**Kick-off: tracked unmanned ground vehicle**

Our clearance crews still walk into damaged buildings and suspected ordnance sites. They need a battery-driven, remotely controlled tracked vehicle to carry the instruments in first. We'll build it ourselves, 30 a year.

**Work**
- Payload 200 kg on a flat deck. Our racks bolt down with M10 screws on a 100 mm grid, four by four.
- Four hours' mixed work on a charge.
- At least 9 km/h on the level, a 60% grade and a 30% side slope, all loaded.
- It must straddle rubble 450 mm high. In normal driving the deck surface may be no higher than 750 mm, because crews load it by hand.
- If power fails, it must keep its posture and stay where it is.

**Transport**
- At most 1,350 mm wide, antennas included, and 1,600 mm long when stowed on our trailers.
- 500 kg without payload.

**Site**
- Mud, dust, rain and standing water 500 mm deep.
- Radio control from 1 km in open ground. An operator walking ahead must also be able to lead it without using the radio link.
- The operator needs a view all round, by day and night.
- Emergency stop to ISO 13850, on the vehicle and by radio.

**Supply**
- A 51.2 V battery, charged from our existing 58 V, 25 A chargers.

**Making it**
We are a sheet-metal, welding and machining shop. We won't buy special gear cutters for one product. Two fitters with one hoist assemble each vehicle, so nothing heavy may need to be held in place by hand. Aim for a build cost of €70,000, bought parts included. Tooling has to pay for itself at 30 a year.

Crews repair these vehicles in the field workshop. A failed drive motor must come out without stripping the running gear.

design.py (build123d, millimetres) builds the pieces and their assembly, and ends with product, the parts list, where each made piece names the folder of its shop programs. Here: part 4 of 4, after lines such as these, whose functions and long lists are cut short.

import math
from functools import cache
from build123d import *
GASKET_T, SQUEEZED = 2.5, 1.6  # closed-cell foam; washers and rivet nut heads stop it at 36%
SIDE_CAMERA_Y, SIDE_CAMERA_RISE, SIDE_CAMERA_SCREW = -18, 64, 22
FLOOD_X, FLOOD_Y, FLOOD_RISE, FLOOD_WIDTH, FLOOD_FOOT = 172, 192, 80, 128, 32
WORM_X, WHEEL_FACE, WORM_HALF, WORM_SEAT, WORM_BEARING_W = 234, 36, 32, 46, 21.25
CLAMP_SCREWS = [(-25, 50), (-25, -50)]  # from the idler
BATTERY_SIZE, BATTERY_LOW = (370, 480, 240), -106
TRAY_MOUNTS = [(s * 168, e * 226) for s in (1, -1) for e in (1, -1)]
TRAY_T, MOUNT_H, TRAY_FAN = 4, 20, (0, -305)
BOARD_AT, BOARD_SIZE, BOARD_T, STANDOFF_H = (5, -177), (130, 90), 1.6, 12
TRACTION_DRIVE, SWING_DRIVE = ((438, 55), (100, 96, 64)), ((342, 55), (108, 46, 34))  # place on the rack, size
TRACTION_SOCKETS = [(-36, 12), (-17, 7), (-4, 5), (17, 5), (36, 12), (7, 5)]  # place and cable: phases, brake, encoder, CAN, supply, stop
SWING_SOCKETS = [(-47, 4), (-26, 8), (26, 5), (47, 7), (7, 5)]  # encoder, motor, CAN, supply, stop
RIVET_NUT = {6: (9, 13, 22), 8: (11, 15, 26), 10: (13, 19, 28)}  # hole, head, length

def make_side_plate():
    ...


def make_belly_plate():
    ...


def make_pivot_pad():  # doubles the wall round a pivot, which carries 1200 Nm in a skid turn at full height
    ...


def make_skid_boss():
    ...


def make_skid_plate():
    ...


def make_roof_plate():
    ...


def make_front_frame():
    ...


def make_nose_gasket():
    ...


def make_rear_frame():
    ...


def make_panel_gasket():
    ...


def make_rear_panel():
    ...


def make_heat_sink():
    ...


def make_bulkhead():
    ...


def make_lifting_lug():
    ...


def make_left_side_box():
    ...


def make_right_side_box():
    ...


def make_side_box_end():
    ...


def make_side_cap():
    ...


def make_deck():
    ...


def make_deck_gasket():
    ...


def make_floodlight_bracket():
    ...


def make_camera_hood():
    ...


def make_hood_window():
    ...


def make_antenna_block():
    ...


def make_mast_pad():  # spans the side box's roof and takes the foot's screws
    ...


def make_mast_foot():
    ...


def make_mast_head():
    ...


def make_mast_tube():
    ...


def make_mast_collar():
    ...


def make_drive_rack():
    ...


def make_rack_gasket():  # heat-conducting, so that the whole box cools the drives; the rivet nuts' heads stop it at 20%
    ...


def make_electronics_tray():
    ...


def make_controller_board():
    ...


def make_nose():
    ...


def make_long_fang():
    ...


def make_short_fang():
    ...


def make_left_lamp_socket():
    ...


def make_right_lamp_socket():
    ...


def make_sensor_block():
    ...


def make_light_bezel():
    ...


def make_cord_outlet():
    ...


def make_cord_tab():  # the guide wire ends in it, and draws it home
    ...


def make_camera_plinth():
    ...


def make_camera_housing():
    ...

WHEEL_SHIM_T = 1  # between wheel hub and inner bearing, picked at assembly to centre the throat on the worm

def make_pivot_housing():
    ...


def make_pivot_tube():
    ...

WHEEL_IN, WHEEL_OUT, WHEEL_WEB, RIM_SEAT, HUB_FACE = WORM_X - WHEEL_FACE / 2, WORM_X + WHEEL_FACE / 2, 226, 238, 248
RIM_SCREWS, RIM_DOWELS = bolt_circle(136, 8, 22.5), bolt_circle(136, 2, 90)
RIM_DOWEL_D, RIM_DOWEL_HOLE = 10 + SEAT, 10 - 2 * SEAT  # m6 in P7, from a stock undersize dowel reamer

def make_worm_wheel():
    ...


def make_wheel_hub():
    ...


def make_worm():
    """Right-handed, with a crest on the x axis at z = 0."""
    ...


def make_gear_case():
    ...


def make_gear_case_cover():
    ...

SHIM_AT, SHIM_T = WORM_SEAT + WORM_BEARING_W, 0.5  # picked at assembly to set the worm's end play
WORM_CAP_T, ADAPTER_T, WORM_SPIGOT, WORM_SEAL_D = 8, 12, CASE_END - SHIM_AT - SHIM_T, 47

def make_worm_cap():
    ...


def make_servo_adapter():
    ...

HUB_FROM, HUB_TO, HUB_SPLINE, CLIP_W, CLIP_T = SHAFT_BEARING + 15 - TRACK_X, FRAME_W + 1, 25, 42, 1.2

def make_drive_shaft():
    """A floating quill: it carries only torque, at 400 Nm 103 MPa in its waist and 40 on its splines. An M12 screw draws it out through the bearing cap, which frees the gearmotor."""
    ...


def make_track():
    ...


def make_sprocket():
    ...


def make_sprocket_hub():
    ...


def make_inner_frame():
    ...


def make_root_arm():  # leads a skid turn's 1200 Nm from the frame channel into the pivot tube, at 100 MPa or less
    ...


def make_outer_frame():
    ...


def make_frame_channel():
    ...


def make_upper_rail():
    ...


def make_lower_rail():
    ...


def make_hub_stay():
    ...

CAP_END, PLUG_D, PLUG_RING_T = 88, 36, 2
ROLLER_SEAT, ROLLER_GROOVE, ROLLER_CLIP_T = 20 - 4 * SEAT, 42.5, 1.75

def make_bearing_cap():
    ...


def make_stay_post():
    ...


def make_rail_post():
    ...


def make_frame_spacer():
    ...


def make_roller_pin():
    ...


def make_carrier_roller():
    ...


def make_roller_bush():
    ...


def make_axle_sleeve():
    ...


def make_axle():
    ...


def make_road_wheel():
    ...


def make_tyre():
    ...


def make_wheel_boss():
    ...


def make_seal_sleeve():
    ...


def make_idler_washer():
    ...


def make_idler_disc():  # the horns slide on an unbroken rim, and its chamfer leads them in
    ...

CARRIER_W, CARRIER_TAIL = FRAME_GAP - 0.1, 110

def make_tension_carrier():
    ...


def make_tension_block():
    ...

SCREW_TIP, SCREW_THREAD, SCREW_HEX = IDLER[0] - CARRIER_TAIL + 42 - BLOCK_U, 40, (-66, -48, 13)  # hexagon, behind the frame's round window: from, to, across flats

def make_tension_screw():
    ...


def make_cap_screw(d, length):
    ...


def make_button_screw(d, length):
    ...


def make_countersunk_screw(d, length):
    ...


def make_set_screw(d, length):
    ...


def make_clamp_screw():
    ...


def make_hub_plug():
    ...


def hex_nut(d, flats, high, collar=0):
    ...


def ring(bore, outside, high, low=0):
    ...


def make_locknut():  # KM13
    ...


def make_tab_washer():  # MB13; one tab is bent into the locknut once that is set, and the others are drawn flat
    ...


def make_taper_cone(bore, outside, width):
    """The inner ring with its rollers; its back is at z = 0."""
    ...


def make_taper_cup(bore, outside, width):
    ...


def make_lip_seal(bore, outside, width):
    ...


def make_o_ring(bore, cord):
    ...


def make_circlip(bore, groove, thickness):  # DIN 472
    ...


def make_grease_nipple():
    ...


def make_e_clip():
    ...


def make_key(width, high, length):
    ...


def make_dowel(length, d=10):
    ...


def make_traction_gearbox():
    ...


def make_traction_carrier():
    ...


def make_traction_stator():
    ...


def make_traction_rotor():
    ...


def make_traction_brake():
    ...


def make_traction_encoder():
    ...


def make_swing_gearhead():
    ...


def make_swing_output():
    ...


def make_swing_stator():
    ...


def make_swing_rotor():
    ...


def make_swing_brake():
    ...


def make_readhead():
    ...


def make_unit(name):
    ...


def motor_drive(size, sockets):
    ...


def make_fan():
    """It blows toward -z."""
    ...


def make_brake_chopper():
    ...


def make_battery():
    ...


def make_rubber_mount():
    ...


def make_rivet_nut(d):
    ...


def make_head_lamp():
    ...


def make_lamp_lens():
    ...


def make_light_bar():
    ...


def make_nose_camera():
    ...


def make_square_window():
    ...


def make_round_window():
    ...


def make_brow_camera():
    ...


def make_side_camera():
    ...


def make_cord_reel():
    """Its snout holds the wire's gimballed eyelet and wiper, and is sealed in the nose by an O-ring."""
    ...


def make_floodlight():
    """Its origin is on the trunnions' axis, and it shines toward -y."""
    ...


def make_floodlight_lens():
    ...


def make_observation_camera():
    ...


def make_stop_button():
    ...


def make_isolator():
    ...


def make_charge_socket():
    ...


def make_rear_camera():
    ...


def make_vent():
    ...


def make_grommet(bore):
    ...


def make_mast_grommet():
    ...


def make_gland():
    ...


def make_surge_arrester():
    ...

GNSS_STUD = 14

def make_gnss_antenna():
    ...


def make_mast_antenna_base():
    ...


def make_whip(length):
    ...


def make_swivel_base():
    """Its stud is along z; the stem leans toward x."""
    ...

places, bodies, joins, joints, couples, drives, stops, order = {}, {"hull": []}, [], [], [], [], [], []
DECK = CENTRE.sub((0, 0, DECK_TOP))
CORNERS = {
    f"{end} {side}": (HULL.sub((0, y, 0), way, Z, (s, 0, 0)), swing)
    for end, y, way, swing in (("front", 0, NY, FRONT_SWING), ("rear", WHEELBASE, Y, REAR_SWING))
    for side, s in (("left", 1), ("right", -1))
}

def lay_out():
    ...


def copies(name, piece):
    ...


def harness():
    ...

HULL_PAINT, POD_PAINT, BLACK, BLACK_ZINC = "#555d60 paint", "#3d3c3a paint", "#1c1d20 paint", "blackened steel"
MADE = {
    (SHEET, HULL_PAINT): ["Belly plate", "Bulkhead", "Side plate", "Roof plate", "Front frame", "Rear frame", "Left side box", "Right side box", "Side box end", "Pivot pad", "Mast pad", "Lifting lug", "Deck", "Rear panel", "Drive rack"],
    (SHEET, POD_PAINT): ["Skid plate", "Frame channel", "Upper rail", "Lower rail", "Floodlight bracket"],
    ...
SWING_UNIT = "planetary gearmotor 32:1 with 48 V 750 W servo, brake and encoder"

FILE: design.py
TRACTION_UNIT = "planetary gearmotor 40:1, splined hollow output, with 48 V 1.8 kW buried-magnet motor to 7000 rpm, encoder and 24 V 8 Nm brake with hand release"
FLOODLIGHT, HEAD_LAMP = "LED floodlight 24 V 40 W", "LED head lamp 24 V 15 W"
# name: what is bought, its material, its finish, its grams
BOUGHT = {
    "Track": ("rubber track 180 x 72 x 30, steel cored", "rubber NR", "#44484c rubber", 19000),
    "Worm": ("ground worm shaft, module 4, one start, 58 HRC, of a matched set", "case-hardening steel 16MnCr5", "steel", 1700),
    "Worm wheel": ("throated worm wheel rim, module 4, 48 teeth, CuAl10Ni5Fe4, of a matched set", "bronze", "bronze", 3600),
    "Swing gearhead": (SWING_UNIT, "steel", "aluminium", 1200),
    "Swing gearhead output": (SWING_UNIT, "steel", "steel", 800),
    "Swing servo stator": (SWING_UNIT, "steel", BLACK, 1750),
    "Swing servo rotor": (SWING_UNIT, "steel", "steel", 750),
    "Swing servo brake": (SWING_UNIT, "steel", "#8c2a22 paint", 550),
    "Traction gearbox": (TRACTION_UNIT, "steel", "aluminium", 3200),
    "Traction gearbox carrier": (TRACTION_UNIT, "steel", "steel", 2700),
    "Traction motor stator": (TRACTION_UNIT, "steel", BLACK, 2900),
    "Traction motor rotor": (TRACTION_UNIT, "steel", "steel", 1100),
    "Traction motor brake": (TRACTION_UNIT, "steel", "zinc steel", 1900),
    "Traction motor encoder": (TRACTION_UNIT, "ABS", "#8c2a22 plastic", 90),
    "Pivot bearing inner ring": ("taper roller bearing 32016", "bearing steel 100Cr6", "steel", 870),
    "Pivot bearing outer ring": ("taper roller bearing 32016", "bearing steel 100Cr6", "steel", 410),
    "Worm bearing inner ring": ("taper roller bearing 32206", "bearing steel 100Cr6", "steel", 190),
    "Worm bearing outer ring": ("taper roller bearing 32206", "bearing steel 100Cr6", "steel", 100),
    "Wheel bearing inner ring": ("ball bearing 6205-2RS", "bearing steel 100Cr6", "steel", 45),
    "Wheel bearing outer ring": ("ball bearing 6205-2RS", "bearing steel 100Cr6", "steel", 85),
    "Roller bearing inner ring": ("ball bearing 6203-2RS", "bearing steel 100Cr6", "steel", 22),
    "Roller bearing outer ring": ("ball bearing 6203-2RS", "bearing steel 100Cr6", "steel", 43),
    "Worm shim": ("shim DIN 988 50 x 62 x 0.5", "steel", "steel", 4),
    "Wheel shim": ("shim DIN 988 80 x 100 x 1", "steel", "steel", 22),
    "Plug sealing ring": ("sealing ring DIN 7603 A 36 x 42 x 2", "aluminium", "aluminium", 2),
    "Sealing washer M8": ("bonded sealing washer 8.7 x 14 x 1", "stainless steel 304", "stainless steel", 1),
    "Sealing washer M10": ("bonded sealing washer 10.7 x 16 x 1.5", "stainless steel 304", "stainless steel", 1),
    "Shaft bearing inner ring": ("ball bearing 6008-2RS", "bearing steel 100Cr6", "steel", 70),
    "Shaft bearing outer ring": ("ball bearing 6008-2RS", "bearing steel 100Cr6", "steel", 125),
    "Pivot seal": ("double lip shaft seal 90 x 125 x 12", "rubber NBR", "black rubber", 110),
    "Shaft seal": ("double lip shaft seal 52 x 68 x 8", "rubber NBR", "black rubber", 22),
    "Wheel seal": ("double lip shaft seal 40 x 52 x 5", "rubber NBR", "black rubber", 8),
    "Worm seal": ("lip shaft seal 25 x 47 x 7", "rubber NBR", "black rubber", 14),
    "Grease nipple": ("grease nipple DIN 71412 A M6 x 1", "stainless steel 304", "stainless steel", 3),
    "Hub plug": ("screw plug DIN 908 M36 x 1.5", "steel", BLACK_ZINC, 160),
    "Clamp screw": ("flanged button screw ISO 7380-2 M10 x 30, 10.9", "steel", BLACK_ZINC, 27),
    "Worm cap screw": ("button screw ISO 7380 M8 x 20, 10.9", "steel", BLACK_ZINC, 11),
    "Rim dowel": ("hardened dowel pin ISO 8734 10 x 24, m6", "bearing steel 100Cr6", "steel", 15),
    "Locknut": ("locknut KM13, M65 x 2", "steel", "steel", 200),
    "Tab washer": ("tab washer DIN 5406 MB13", "steel", "steel", 30),
    "Circlip": ("circlip DIN 472 33 x 1.2", "stainless spring steel 301", "stainless steel", 2),
    "Roller circlip": ("circlip DIN 472 40 x 1.75", "stainless spring steel 301", "stainless steel", 5),
    "Key 8x7x45": ("parallel key DIN 6885 A 8 x 7 x 45", "steel C45", "steel", 19),
    "Encoder ring": ("magnetic ring 112 x 132 for an absolute encoder", "steel", "#5a3d2b plastic", 90),
    "Readhead": ("absolute encoder readhead 5 V, for a gap to 2 mm", "ABS", "black plastic", 15),
    "Traction drive": ("brushless motor drive 48 V 80 A, 140 A peak, CAN, with two-channel STO and separately fed brake output", "aluminium", "#27456e paint", 1100),
    "Swing drive": ("servo drive 48 V 20 A, 40 A peak, CAN, with two-channel STO and separately fed brake output", "aluminium", "#27456e paint", 320),
    "Battery": ("LiFePO4 battery 51.2 V 125 Ah, 400 A peak, with protection board, thermistors and lifting eyes", "aluminium", "#2d3f57 paint", 63000),
    "Rubber mount": ("rubber mount 20 x 20, M6 studs", "rubber NR", "black rubber", 22),
    "Vision computer": ("fanless vision computer 12 V 30 W", "aluminium", BLACK, 900),
    "Ethernet switch": ("Ethernet switch, 12 ports with PoE, 12 V", "aluminium", "#3f6f8f paint", 350),
    "Safety relay": ("two-channel safety relay 24 V 8 A with eight STO outputs, delayed contacts and 868 MHz radio stop receiver", "ABS", "#e0b41e plastic", 260),
    "Power distributor": ("fused power distributor 80 V 400 A with CAN hub", "PA6-GF30", "black plastic", 1300),
    "Radio": ("mesh radio 12 V 12 W", "aluminium", "#4c5a3c paint", 420),
    "Modem": ("cellular modem with GNSS and inertial unit 12 V 8 W", "aluminium", "aluminium", 380),
    "Converter 24 V": ("isolated converter 48 to 24 V 400 W", "aluminium", "aluminium", 700),
    "Converter 12 V": ("isolated converter 48 to 12 V 150 W", "aluminium", "aluminium", 560),
    "Plus contactor": ("contactor 400 A, 24 V coil, plus pole", "PA6-GF30", "black plastic", 430),
    "Minus contactor": ("contactor 400 A, 24 V coil, minus pole", "PA6-GF30", "black plastic", 430),
    "Main fuse": ("fuse 200 A 80 V in its holder", "PA6-GF30", "#b3261e plastic", 160),
    "Precharge unit": ("precharge resistor 47 ohm 50 W with relay and two 10 A fuses", "aluminium", "brass", 70),
    "Charge guard": ("charge guard 80 V: a 32 A fuse in each pole and an ideal blocking diode", "PA6-GF30", "#b3261e plastic", 140),
    "Brake chopper": ("brake chopper 60 V with 0.8 ohm resistor and thermal switch, 4.5 kW for 30 s, CAN, IP67", "aluminium", "aluminium", 1700),
    "Fan": ("fan 120 x 25, 24 V 6 W, IP68, with guard and thermistor", "PBT-GF30", "black plastic", 220),
    "Head lamp": (HEAD_LAMP, "aluminium", "#e8e8ee paint", 260),
    "Head lamp lens": (HEAD_LAMP, "PC", "#c9d2ee plastic", 20),
    "Lamp nut": ("lamp ring nut M60 x 1.5", "aluminium", "aluminium", 25),
    "Floodlight": (FLOODLIGHT, "aluminium", "#8d9096 paint", 1100),
    "Floodlight lens": (FLOODLIGHT, "PC", "white plastic", 45),
    "Light bar": ("infrared LED bar 24 V 10 W", "PC", "#8b96b4 plastic", 60),
    "Day camera": ("day camera, PoE, M24 barrel", "aluminium", BLACK, 80),
    "Thermal camera": ("thermal camera, PoE, M24 barrel", "aluminium", BLACK, 90),
    "Brow camera": ("driving camera, PoE, 22 barrel, with a rear lead and 10 mm latching plug", "aluminium", BLACK, 45),
    "Side camera": ("flush side camera with 3 W white LED ring, PoE", "aluminium", "#4a4f52 paint", 75),
    "Rear camera": ("rear camera with 3 W white LED ring, PoE, M32 body", "aluminium", BLACK, 95),
    "Observation camera": ("day and near-infrared observation camera, PoE", "aluminium", BLACK, 950),
    "Square window": ("germanium window 42 x 42 x 3", "glass", "#b9c6f2 plastic", 28),
    "Round window": ("glass window 36 x 3", "glass", "clear", 8),
    "Cord reel": ("draw-wire sensor 3 m with angle-sensing eyelet, 24 V, IP67", "aluminium", "aluminium", 450),
    "Stop button": ("emergency stop button 22 mm, two NC contacts", "PA6", "#c0281e plastic", 60),
    "Isolator": ("battery isolator switch 80 V 400 A", "PA6-GF30", "#c0281e plastic", 300),
    "Charge socket": ("charging socket 58 V 25 A with cap", "aluminium", "#4c5a3c paint", 110),
    "Panel nut M22": ("panel nut M22 x 1.5", "brass", "nickel", 12),
    "Panel nut M32": ("panel nut M32 x 1.5", "brass", "nickel", 25),
    "Panel nut M48": ("panel nut M48 x 1.5", "brass", "nickel", 60),
    "Grommet": ("cable grommet 4 in a 10 hole", "rubber NBR", "black rubber", 2),
    "Mast grommet": ("cable grommet 5 in a 12 hole", "rubber NBR", "black rubber", 2),
    "Breather plug": ("membrane breather plug for a 10 hole", "rubber NBR", "black rubber", 2),
    "Vent": ("membrane vent M12 x 1.5", "PA6", "black plastic", 3),
    "Payload insert": ("sealed closed-end rivet nut M10, knurled", "stainless steel 304", "stainless steel", 16),
    "Rivet nut": ("sealed closed-end rivet nut M8, knurled", "stainless steel 304", "stainless steel", 11),
    "Small rivet nut": ("sealed closed-end rivet nut M6, knurled", "stainless steel 304", "stainless steel", 6),
    "GNSS antenna": ("active GNSS antenna 60 x 18, M12 stud, IP67", "PC", "black plastic", 70),
    "Surge arrester": ("coaxial surge arrester 50 ohm, M12 bulkhead", "brass", "nickel", 90),
    "Mast antenna base": ("omni antenna 2.4 GHz on a spring base", "steel", BLACK, 330),
    "Mast antenna": ("omni antenna 2.4 GHz on a spring base", "PC", "white plastic", 50),
    "Swivel antenna base": ("wideband antenna 700 to 2700 MHz on a swivel base", "aluminium", BLACK, 260),
    "Swivel antenna": ("wideband antenna 700 to 2700 MHz on a swivel base", "PC", "white plastic", 90),
}
STANDARD = {
    "Flange O-ring": "ORING 200x3", "Cap O-ring": "ORING 127x3", "Reel O-ring": "ORING 19x2", "E-clip": "DIN6799 12", "Dowel": "ISO2338 10x24", "Long dowel": "ISO2338 10x60", "Washer M10": "ISO7089 M10",
    "Axle nut": "ISO7040 M16", "Nut M6": "ISO4032 M6", "Washer M6": "ISO7089 M6", "Washer M8": "ISO7089 M8", "Standoff": "STANDOFF M3x12", "Insert M5": "INSERT M5x8", "Cable gland": "GLAND M12",
}
SCREW_STANDARD = {"Cap": "ISO4762", "Button": "ISO7380", "Countersunk": "ISO10642", "Set": "ISO4026"}


def thread(male, d, pitch, start, end):
    start, end = [(0, 0, p) if isinstance(p, (int, float)) else p for p in (start, end)]
    return {"male": male, "d": d, "pitch": pitch, "from": list(start), "to": list(end)}


THREADS = {
    "Tension screw": [thread(True, 16, 2, SCREW_TIP, SCREW_THREAD)],
    "Tension carrier": [thread(False, 16, 2, (-CARRIER_TAIL, 0, 0), (70 - CARRIER_TAIL, 0, 0))] + [thread(False, 10, 1.5, (*at, CARRIER_W / 2), (*at, -CARRIER_W / 2)) for at in CLAMP_SCREWS],
    "Locknut": [thread(False, 65, 2, 0, 12)],
    "Battery": [thread(False, 6, 1, (x, y, BATTERY_SIZE[2]), (x, y, BATTERY_SIZE[2] - 12)) for x, y in TRAY_MOUNTS],
    "Rubber mount": [thread(True, 6, 1, 0, -10), thread(True, 6, 1, MOUNT_H, MOUNT_H + 12)],
    "Head lamp": [thread(True, 60, 1.5, 0, -20)],
    "Lamp nut": [thread(False, 60, 1.5, 0, 6)],
    "Floodlight": [thread(False, 6, 1, (s * FLOOD_WIDTH / 2, 0, 0), (s * (FLOOD_WIDTH / 2 - 12), 0, 0)) for s in (1, -1)],
    "Day camera": [thread(True, 24, 1, 0, 7.5)],
    "Thermal camera": [thread(True, 24, 1, 0, 7.5)],
    "Worm wheel": [thread(False, 10, 1.5, (x, y, RIM_SEAT), (x, y, WHEEL_WEB)) for x, y in RIM_SCREWS],
    "Grease nipple": [thread(True, 6, 1, 0, -5.5)],
    "Hub plug": [thread(True, PLUG_D, 1.5, 0, -16)],
    "Clamp screw": [thread(True, 10, 1.5, 0, -30)],
    "Worm cap screw": [thread(True, 8, 1.25, 0, -20)],
    "GNSS antenna": [thread(True, 12, 1.5, 0, -GNSS_STUD)],
    "Small rivet nut": [thread(False, 6, 1, SQUEEZED, 4 - RIVET_NUT[6][2])],
    "Side camera": [thread(False, 4, 0.7, (s * SIDE_CAMERA_SCREW, 0, 0), (s * SIDE_CAMERA_SCREW, 0, 8)) for s in (1, -1)],
    "Observation camera": [thread(False, 5, 0.8, (s * 25, 0, 0), (s * 25, 0, 10)) for s in (1, -1)],
    "Stop button": [thread(True, 22, 1.5, 0, -20)],
    "Isolator": [thread(True, 48, 1.5, 0, -20)],
    "Charge socket": [thread(True, 32, 1.5, 0, -20)],
    "Rear camera": [thread(True, 32, 1.5, 0, -20)],
    "Panel nut M22": [thread(False, 22, 1.5, 0, 6)],
    "Panel nut M32": [thread(False, 32, 1.5, 0, 6)],
    "Panel nut M48": [thread(False, 48, 1.5, 0, 8)],
    "Vent": [thread(True, 12, 1.5, 0, -10)],
    "Payload insert": [thread(False, 10, 1.5, SQUEEZED, 4 - RIVET_NUT[10][2])],
    "Rivet nut": [thread(False, 8, 1.25, SQUEEZED, 4 - RIVET_NUT[8][2])],
    "Surge arrester": [thread(True, 12, 1.5, 0, -22)],
    "Mast antenna base": [thread(True, 12, 1.5, 0, -14)],
    "Swivel antenna base": [thread(True, 12, 1.5, 0, -16)],
}


def piece_list():
    pieces = {name: {"folder": name.lower().replace(" ", "_"), "material": material, "finish": finish} for (material, finish), names in MADE.items() for name in names}
    pieces |= {name: dict(zip(("bought", "material", "finish", "grams"), row)) for name, row in BOUGHT.items()}
    pieces |= {name: {"bought": standard} for name, standard in STANDARD.items()}
    for name in places.keys() - pieces.keys():
        kind, _, size = name.split()
        pieces[name] = {"bought": f"{SCREW_STANDARD[kind]} {size}", "finish": "stainless steel" if kind != "Cap" or int(size[1:].split("x")[0]) < 8 else BLACK_ZINC}
    for name, threads in THREADS.items():
        pieces[name]["threads"] = threads
    pieces["Circlip"]["flexible"] = pieces["Roller circlip"]["flexible"] = True
    pieces["Axle nut"]["finish"] = BLACK_ZINC
    return {name: pieces[name] for name in places}


def moves(run, *lifts):
    """The sprockets turned by "run", and each pod lifted from its pose."""
    return {f"{name} {axis}": value for name, lift in zip(CORNERS, lifts) for axis, value in (("swing", lift), ("track", run))}


if __name__ == "__main__":
    lay_out()
    assembly = Compound(children=[
        *copies("Belly plate", make_belly_plate()),  # Belly plate
        *copies("Skid boss", make_skid_boss()),  # Skid boss
        *copies("Bulkhead", make_bulkhead()),  # Bulkhead
        *copies("Side plate", make_side_plate()),  # Side plate
        *copies("Roof plate", make_roof_plate()),  # Roof plate
        *copies("Front frame", make_front_frame()),  # Front frame
        *copies("Rear frame", make_rear_frame()),  # Rear frame
        *copies("Left side box", make_left_side_box()),  # Left side box
        *copies("Mast pad", make_mast_pad()),  # Mast pad
        *copies("Side box end", make_side_box_end()),  # Side box end
        *copies("Lifting lug", make_lifting_lug()),  # Lifting lug
        *copies("Pivot pad", make_pivot_pad()),  # Pivot pad
        *copies("Right side box", make_right_side_box()),  # Right side box
        *copies("Rivet nut", make_rivet_nut(8)),  # Rivet nut
        *copies("Small rivet nut", make_rivet_nut(6)),  # Small rivet nut
        *copies("Skid plate", make_skid_plate()),  # Skid plate
        *copies("Countersunk screw M5x20", make_countersunk_screw(5, 20)),  # Countersunk screw M5x20
        *copies("Nose", make_nose()),  # Nose
        *copies("Camera plinth", make_camera_plinth()),  # Camera plinth
        *copies("Camera housing", make_camera_housing()),  # Camera housing
        *copies("Cap screw M5x35", make_cap_screw(5, 35)),  # Cap screw M5x35
        *copies("Brow camera", make_brow_camera()),  # Brow camera
        *copies("Sensor block", make_sensor_block()),  # Sensor block
        *copies("Day camera", make_nose_camera()),  # Day camera
        *copies("Thermal camera", make_nose_camera()),  # Thermal camera
        *copies("Round window", make_round_window()),  # Round window
        *copies("Square window", make_square_window()),  # Square window
        *copies("Button screw M4x25", make_button_screw(4, 25)),  # Button screw M4x25
        *copies("Button screw M4x20", make_button_screw(4, 20)),  # Button screw M4x20
        *copies("Light bar", make_light_bar()),  # Light bar
        *copies("Light bezel", make_light_bezel()),  # Light bezel
        *copies("Cord outlet", make_cord_outlet()),  # Cord outlet
        *copies("Button screw M4x16", make_button_screw(4, 16)),  # Button screw M4x16
        *copies("Cord reel", make_cord_reel()),  # Cord reel
        *copies("Reel O-ring", make_o_ring(19, 2)),  # Reel O-ring
        *copies("Cord tab", make_cord_tab()),  # Cord tab
        *copies("Cap screw M4x10", make_cap_screw(4, 10)),  # Cap screw M4x10
        *copies("Long fang", make_long_fang()),  # Long fang
        *copies("Short fang", make_short_fang()),  # Short fang
        *copies("Nose gasket", make_nose_gasket()),  # Nose gasket
        *copies("Washer M6", ring(6.4, 12, SQUEEZED)),  # Washer M6
        *copies("Button screw M6x20", make_button_screw(6, 20)),  # Button screw M6x20
        *copies("Left lamp socket", make_left_lamp_socket()),  # Left lamp socket
        *copies("Lamp nut", ring(60, 68, 6)),  # Lamp nut
        *copies("Button screw M4x12", make_button_screw(4, 12)),  # Button screw M4x12
        *copies("Right lamp socket", make_right_lamp_socket()),  # Right lamp socket
        *copies("Side cap", make_side_cap()),  # Side cap
        *copies("Cap O-ring", make_o_ring(127, 3)),  # Cap O-ring
        *copies("Cap screw M5x12", make_cap_screw(5, 12)),  # Cap screw M5x12
        *copies("Antenna block", make_antenna_block()),  # Antenna block
        *copies("Swivel antenna base", make_swivel_base()),  # Swivel antenna base
        *copies("Swivel antenna", make_whip(345)),  # Swivel antenna
        *copies("Side camera", make_side_camera()),  # Side camera
        *copies("Cap screw M4x12", make_cap_screw(4, 12)),  # Cap screw M4x12
        *copies("Drive rack", make_drive_rack()),  # Drive rack
        *copies("Rack gasket", make_rack_gasket()),  # Rack gasket
        *copies("Countersunk screw M6x20", make_countersunk_screw(6, 20)),  # Countersunk screw M6x20
        *copies("GNSS antenna", make_gnss_antenna()),  # GNSS antenna
        *copies("Traction drive", motor_drive(TRACTION_DRIVE[1], TRACTION_SOCKETS)),  # Traction drive
        *copies("Cap screw M4x8", make_cap_screw(4, 8)),  # Cap screw M4x8
        *copies("Swing drive", motor_drive(SWING_DRIVE[1], SWING_SOCKETS)),  # Swing drive
        *copies("Cap screw M6x12", make_cap_screw(6, 12)),  # Cap screw M6x12
        *copies("Mast foot", make_mast_foot()),  # Mast foot
        *copies("Cable gland", make_gland()),  # Cable gland
        *copies("Cap screw M6x25", make_cap_screw(6, 25)),  # Cap screw M6x25
        *copies("Mast tube", make_mast_tube()),  # Mast tube
        *copies("Set screw M6x8", make_set_screw(6, 8)),  # Set screw M6x8
        *copies("Mast collar", make_mast_collar()),  # Mast collar
        *copies("Surge arrester", make_surge_arrester()),  # Surge arrester
        *copies("Mast grommet", make_mast_grommet()),  # Mast grommet
        *copies("Mast head", make_mast_head()),  # Mast head
        *copies("Mast antenna base", make_mast_antenna_base()),  # Mast antenna base
        *copies("Mast antenna", make_whip(185)),  # Mast antenna
        *copies("Gear case", make_gear_case()),  # Gear case
        *copies("Worm wheel", make_worm_wheel()),  # Worm wheel
        *copies("Wheel hub", make_wheel_hub()),  # Wheel hub
        *copies("Cap screw M10x20", make_cap_screw(10, 20)),  # Cap screw M10x20
        *copies("Grease nipple", make_grease_nipple()),  # Grease nipple
        *copies("Encoder ring", ring(112, 132, 4)),  # Encoder ring
        *copies("Worm", make_worm()),  # Worm
        *copies("Worm bearing inner ring", make_taper_cone(30, 62, WORM_BEARING_W)),  # Worm bearing inner ring
        *copies("Worm bearing outer ring", make_taper_cup(30, 62, WORM_BEARING_W)),  # Worm bearing outer ring
        *copies("Worm shim", ring(50, 61.8, SHIM_T)),  # Worm shim
        *copies("Worm cap", make_worm_cap()),  # Worm cap
        *copies("Worm cap screw", make_button_screw(8, 20)),  # Worm cap screw
        *copies("Button screw M8x20", make_button_screw(8, 20)),  # Button screw M8x20
        *copies("Servo adapter", make_servo_adapter()),  # Servo adapter
        *copies("Worm seal", make_lip_seal(25, WORM_SEAL_D, 7)),  # Worm seal
        *copies("Key 8x7x45", make_key(8, 7, 45)),  # Key 8x7x45
        *copies("Swing gearhead output", make_swing_output()),  # Swing gearhead output
        *copies("Swing servo stator", make_swing_stator()),  # Swing servo stator
        *copies("Swing servo rotor", make_swing_rotor()),  # Swing servo rotor
        *copies("Swing gearhead", make_swing_gearhead()),  # Swing gearhead
        *copies("Swing servo brake", make_swing_brake()),  # Swing servo brake
        *copies("Cap screw M8x35", make_cap_screw(8, 35)),  # Cap screw M8x35
        *copies("Pivot housing", make_pivot_housing()),  # Pivot housing
        *copies("Pivot bearing inner ring", make_taper_cone(80, 125, 29)),  # Pivot bearing inner ring
        *copies("Pivot bearing outer ring", make_taper_cup(80, 125, 29)),  # Pivot bearing outer ring
        *copies("Pivot seal", make_lip_seal(90, 125, 12)),  # Pivot seal
        *copies("Pivot tube", make_pivot_tube()),  # Pivot tube
        *copies("Flange O-ring", make_o_ring(200, 3)),  # Flange O-ring
        *copies("Sealing washer M10", ring(10.7, 16, 1.5)),  # Sealing washer M10
        *copies("Cap screw M10x40", make_cap_screw(10, 40)),  # Cap screw M10x40
        *copies("Wheel shim", ring(80, 100, WHEEL_SHIM_T)),  # Wheel shim
        *copies("Tab washer", make_tab_washer()),  # Tab washer
        *copies("Locknut", make_locknut()),  # Locknut
        *copies("Gear case cover", make_gear_case_cover()),  # Gear case cover
        *copies("Readhead", make_readhead()),  # Readhead
        *copies("Cap screw M3x10", make_cap_screw(3, 10)),  # Cap screw M3x10
        *copies("Grommet", make_grommet(4)),  # Grommet
        *copies("Breather plug", make_grommet(0)),  # Breather plug
        *copies("Cap screw M8x25", make_cap_screw(8, 25)),  # Cap screw M8x25
        *copies("Traction gearbox carrier", make_traction_carrier()),  # Traction gearbox carrier
        *copies("Traction motor stator", make_traction_stator()),  # Traction motor stator
        *copies("Traction motor rotor", make_traction_rotor()),  # Traction motor rotor
        *copies("Traction gearbox", make_traction_gearbox()),  # Traction gearbox
        *copies("Traction motor brake", make_traction_brake()),  # Traction motor brake
        *copies("Traction motor encoder", make_traction_encoder()),  # Traction motor encoder
        *copies("Cap screw M8x20", make_cap_screw(8, 20)),  # Cap screw M8x20
        *copies("Inner frame", make_inner_frame()),  # Inner frame
        *copies("Frame channel", make_frame_channel()),  # Frame channel
        *copies("Root arm", make_root_arm()),  # Root arm
        *copies("Frame spacer", make_frame_spacer()),  # Frame spacer
        *copies("Roller pin", make_roller_pin()),  # Roller pin
        *copies("Tension block", make_tension_block()),  # Tension block
        *copies("Cap screw M10x30", make_cap_screw(10, 30)),  # Cap screw M10x30
        *copies("Cap screw M10x16", make_cap_screw(10, 16)),  # Cap screw M10x16
        *copies("Tension screw", make_tension_screw()),  # Tension screw
        *copies("E-clip", make_e_clip()),  # E-clip
        *copies("Set screw M8x16", make_set_screw(8, 16)),  # Set screw M8x16
        *copies("Dowel", make_dowel(24)),  # Dowel
        *copies("Rim dowel", make_dowel(24, RIM_DOWEL_D)),  # Rim dowel
        *copies("Long dowel", make_dowel(60)),  # Long dowel
        *copies("Cap screw M10x65", make_cap_screw(10, 65)),  # Cap screw M10x65
        *copies("Drive shaft", make_drive_shaft()),  # Drive shaft
        *copies("Roller bearing inner ring", ring(17, 24.4, 12)),  # Roller bearing inner ring
        *copies("Roller bearing outer ring", ring(24.9, 40, 12)),  # Roller bearing outer ring
        *copies("Roller bush", make_roller_bush()),  # Roller bush
        *copies("Washer M10", ring(10.5, 20, 2)),  # Washer M10
        *copies("Shaft seal", make_lip_seal(52, 68, 8)),  # Shaft seal
        *copies("Sprocket hub", make_sprocket_hub()),  # Sprocket hub
        *copies("Sprocket", make_sprocket()),  # Sprocket
        *copies("Axle sleeve", make_axle_sleeve()),  # Axle sleeve
        *copies("Axle", make_axle()),  # Axle
        *copies("Wheel bearing inner ring", ring(25, 33.6, 15)),  # Wheel bearing inner ring
        *copies("Wheel bearing outer ring", ring(34.1, 52, 15)),  # Wheel bearing outer ring
        *copies("Seal sleeve", make_seal_sleeve()),  # Seal sleeve
        *copies("Wheel seal", make_lip_seal(40, 52, 5)),  # Wheel seal
        *copies("Circlip", make_circlip(28.4, 35, CLIP_T)),  # Circlip
        *copies("Roller circlip", make_circlip(34.7, ROLLER_GROOVE, ROLLER_CLIP_T)),  # Roller circlip
        *copies("Tension carrier", make_tension_carrier()),  # Tension carrier
        *copies("Clamp screw", make_clamp_screw()),  # Clamp screw
        *copies("Carrier roller", make_carrier_roller()),  # Carrier roller
        *copies("Outer frame", make_outer_frame()),  # Outer frame
        *copies("Upper rail", make_upper_rail()),  # Upper rail
        *copies("Lower rail", make_lower_rail()),  # Lower rail
        *copies("Stay post", make_stay_post()),  # Stay post
        *copies("Rail post", make_rail_post()),  # Rail post
        *copies("Shaft bearing inner ring", ring(40, 50.5, 15)),  # Shaft bearing inner ring
        *copies("Shaft bearing outer ring", ring(51, 68, 15)),  # Shaft bearing outer ring
        *copies("Bearing cap", make_bearing_cap()),  # Bearing cap
        *copies("Plug sealing ring", ring(PLUG_D + 0.3, 42, PLUG_RING_T)),  # Plug sealing ring
        *copies("Hub plug", make_hub_plug()),  # Hub plug
        *copies("Hub stay", make_hub_stay()),  # Hub stay
        *copies("Cap screw M8x45", make_cap_screw(8, 45)),  # Cap screw M8x45
        *copies("Cap screw M10x60", make_cap_screw(10, 60)),  # Cap screw M10x60
        *copies("Road wheel", make_road_wheel()),  # Road wheel
        *copies("Tyre", make_tyre()),  # Tyre
        *copies("Wheel boss", make_wheel_boss()),  # Wheel boss
        *copies("Idler disc", make_idler_disc()),  # Idler disc
        *copies("Idler washer", make_idler_washer()),  # Idler washer
        *copies("Axle nut", hex_nut(16, 24, 14.8, 4.8)),  # Axle nut
        *copies("Track", make_track()),  # Track
        *copies("Battery", make_battery()),  # Battery
        *copies("Rubber mount", make_rubber_mount()),  # Rubber mount
        *copies("Electronics tray", make_electronics_tray()),  # Electronics tray

        *copies("Standoff", ring(3, 4.2, STANDOFF_H)),  # Standoff
        *copies("Controller board", make_controller_board()),  # Controller board
        *copies("Cap screw M3x6", make_cap_screw(3, 6)),  # Cap screw M3x6
        *copies("Vision computer", make_unit("Vision computer")),  # Vision computer
        *copies("Ethernet switch", make_unit("Ethernet switch")),  # Ethernet switch
        *copies("Safety relay", make_unit("Safety relay")),  # Safety relay
        *copies("Power distributor", make_unit("Power distributor")),  # Power distributor
        *copies("Radio", make_unit("Radio")),  # Radio
        *copies("Modem", make_unit("Modem")),  # Modem
        *copies("Converter 24 V", make_unit("Converter 24 V")),  # Converter 24 V
        *copies("Converter 12 V", make_unit("Converter 12 V")),  # Converter 12 V
        *copies("Plus contactor", make_unit("Plus contactor")),  # Plus contactor
        *copies("Minus contactor", make_unit("Minus contactor")),  # Minus contactor
        *copies("Main fuse", make_unit("Main fuse")),  # Main fuse
        *copies("Precharge unit", make_unit("Precharge unit")),  # Precharge unit
        *copies("Charge guard", make_unit("Charge guard")),  # Charge guard
        *copies("Fan", make_fan()),  # Fan
        *copies("Cap screw M4x35", make_cap_screw(4, 35)),  # Cap screw M4x35
        *copies("Nut M6", hex_nut(6, 10, 5.2)),  # Nut M6
        *copies("Head lamp", make_head_lamp()),  # Head lamp
        *copies("Head lamp lens", make_lamp_lens()),  # Head lamp lens
        *copies("Rear panel", make_rear_panel()),  # Rear panel
        *copies("Stop button", make_stop_button()),  # Stop button
        *copies("Panel nut M22", hex_nut(22, 28, 6)),  # Panel nut M22
        *copies("Isolator", make_isolator()),  # Isolator
        *copies("Panel nut M48", hex_nut(48, 58, 8)),  # Panel nut M48
        *copies("Charge socket", make_charge_socket()),  # Charge socket
        *copies("Panel nut M32", hex_nut(32, 40, 6)),  # Panel nut M32
        *copies("Rear camera", make_rear_camera()),  # Rear camera
        *copies("Vent", make_vent()),  # Vent
        *copies("Brake chopper", make_brake_chopper()),  # Brake chopper
        *copies("Heat sink", make_heat_sink()),  # Heat sink
        *copies("Cap screw M6x20", make_cap_screw(6, 20)),  # Cap screw M6x20
        *copies("Panel gasket", make_panel_gasket()),  # Panel gasket
        *copies("Washer M8", ring(8.4, 16, SQUEEZED)),  # Washer M8
        *copies("Sealing washer M8", ring(8.7, 14, 1)),  # Sealing washer M8
        *copies("Deck", make_deck()),  # Deck
        *copies("Payload insert", make_rivet_nut(10)),  # Payload insert
        *copies("Floodlight bracket", make_floodlight_bracket()),  # Floodlight bracket
        *copies("Floodlight", make_floodlight()),  # Floodlight
        *copies("Floodlight lens", make_floodlight_lens()),  # Floodlight lens
        *copies("Button screw M6x12", make_button_screw(6, 12)),  # Button screw M6x12
        *copies("Observation camera", make_observation_camera()),  # Observation camera
        *copies("Camera hood", make_camera_hood()),  # Camera hood
        *copies("Insert M5", ring(5, 6, 8, -8)),  # Insert M5
        *copies("Hood window", make_hood_window()),  # Hood window
        *copies("Cap screw M5x16", make_cap_screw(5, 16)),  # Cap screw M5x16
        *copies("Deck gasket", make_deck_gasket()),  # Deck gasket
        *copies("Button screw M8x25", make_button_screw(8, 25)),  # Button screw M8x25
    ])

    product = {
        "name": "HANCER tracked unmanned ground vehicle",
        "yearly": 30,
        "pieces": piece_list(),
        "bodies": bodies,
        "joins": joins,
        "joints": joints,
        "stops": stops,
        "couples": couples,
        "drives": drives,
        "tools": [{"on": "Deck-1", "at": list(DECK.at(0, 110, 0)), "payload_kg": 200}],
        # 51.2 V battery, 125 Ah, 160 A at full power and 400 A peak: 200 A fuse, isolator, a contactor in each pole, distributor; 35 mm2 silicone leads.
        #   It is charged to 95% through its own protection board, 25 A by 2 x 4 mm2; the charge guard fuses both poles, and its diode keeps the socket's pins dead.
        # 51.2 V drive rail: each drive limits what it draws, a traction drive to 40 A (60 A fuse, 10 mm2 silicone cores) and a swing drive to 20 A (30 A fuse, 2.5 mm2), so that
        #   all eight and the converters stay under 250 A. Peak torque is phase current at low speed, 87 A and 32 A, and takes no more from the rail. Each drive has a CAN lead.
        #   A traction drive feeds its motor's phases, brake and encoder by three cables; a swing drive its servo, brake and encoder by one, and reads the pivot's readhead by another.
        #   The brake chopper (100 A fuse, 2 x 10 mm2 and a CAN pair) is on the drives' side of the contactors, and holds the rail at 60 V when the battery is full, cold or cut off;
        #   if its thermal switch trips, it says so by CAN and the board stops the vehicle.
        # 51.2 V auxiliary rail, 2 x 10 A, from the battery side of the contactors: precharge unit, then both converters.
        # 24 V, 16 A: safety relay (8 A: contactor coils, STO and all eight brakes); five fans (1.3 A); controller board (6 A), which switches floodlights, head lamps, infrared bar
        #   and precharge relay and feeds the cord sensor.
        # 12 V, 12 A: vision computer, radio, modem, and the Ethernet switch, which feeds the nine cameras and the LED rings of five by PoE.
        # Aerials: the mast serves the radio, the left whip and the GNSS antenna the modem, and the right whip the radio stop.
        # Start: the safety relay closes the minus contactor, the precharge relay fills the drives, and a delayed contact closes the plus contactor 2 s later.
        # Stop: both buttons, the radio stop and the board's enable lead into the safety relay. Its yellow lead to each drive carries both STO channels and the brake's only supply,
        #   so the torque goes and all eight brakes close by their springs whatever the drive rail does; both contactors drop too.
        # Heat: the hull stays sealed. The drives lie on the side boxes' floors, three fans stir the air over motors, battery and tray (27 W/K through the skin), and the cooler
        #   in the rear panel adds 6 W/K: the mean loss of 430 W makes 13 K, and 1450 W at full power no more than 20 K before the battery is flat.
        "cables": harness(),
        "order": order,
        # The dowel holes are reamed on the bench through the pieces as they are bolted up, and these stay together as marked sets:
        #   each worm wheel's rim, which is bought with its two holes under size, with its hub; each pivot tube with its root arm and inner frame.
        "tolerances": {"together": [["Pivot tube", "Root arm"], ["Root arm", "Inner frame"]]},
        "carries": [{"on": ["Deck-1"], "newtons": 1960}],
        "show": [
            {"move": moves(180, 80, 0, 0, 0), "seconds": 1.5},
            {"move": moves(360, 0, 0, 0, 39), "seconds": 1.5},
            {"move": moves(540, 0, 80, 0, 0), "seconds": 1.5},
            {"move": moves(720, 0, 0, 39, 0), "seconds": 1.5},
            {"move": moves(840, 0, 0, 0, 0), "seconds": 1},
        ],
        "spec": {
            "grams": 500000,
            "volts": 51.2,
            "run_hours": 4,
            "loads": [{"joint": "front left swing", "newton_metres": 2200}, {"joint": "front left track", "newton_metres": 400}],
        },
    }
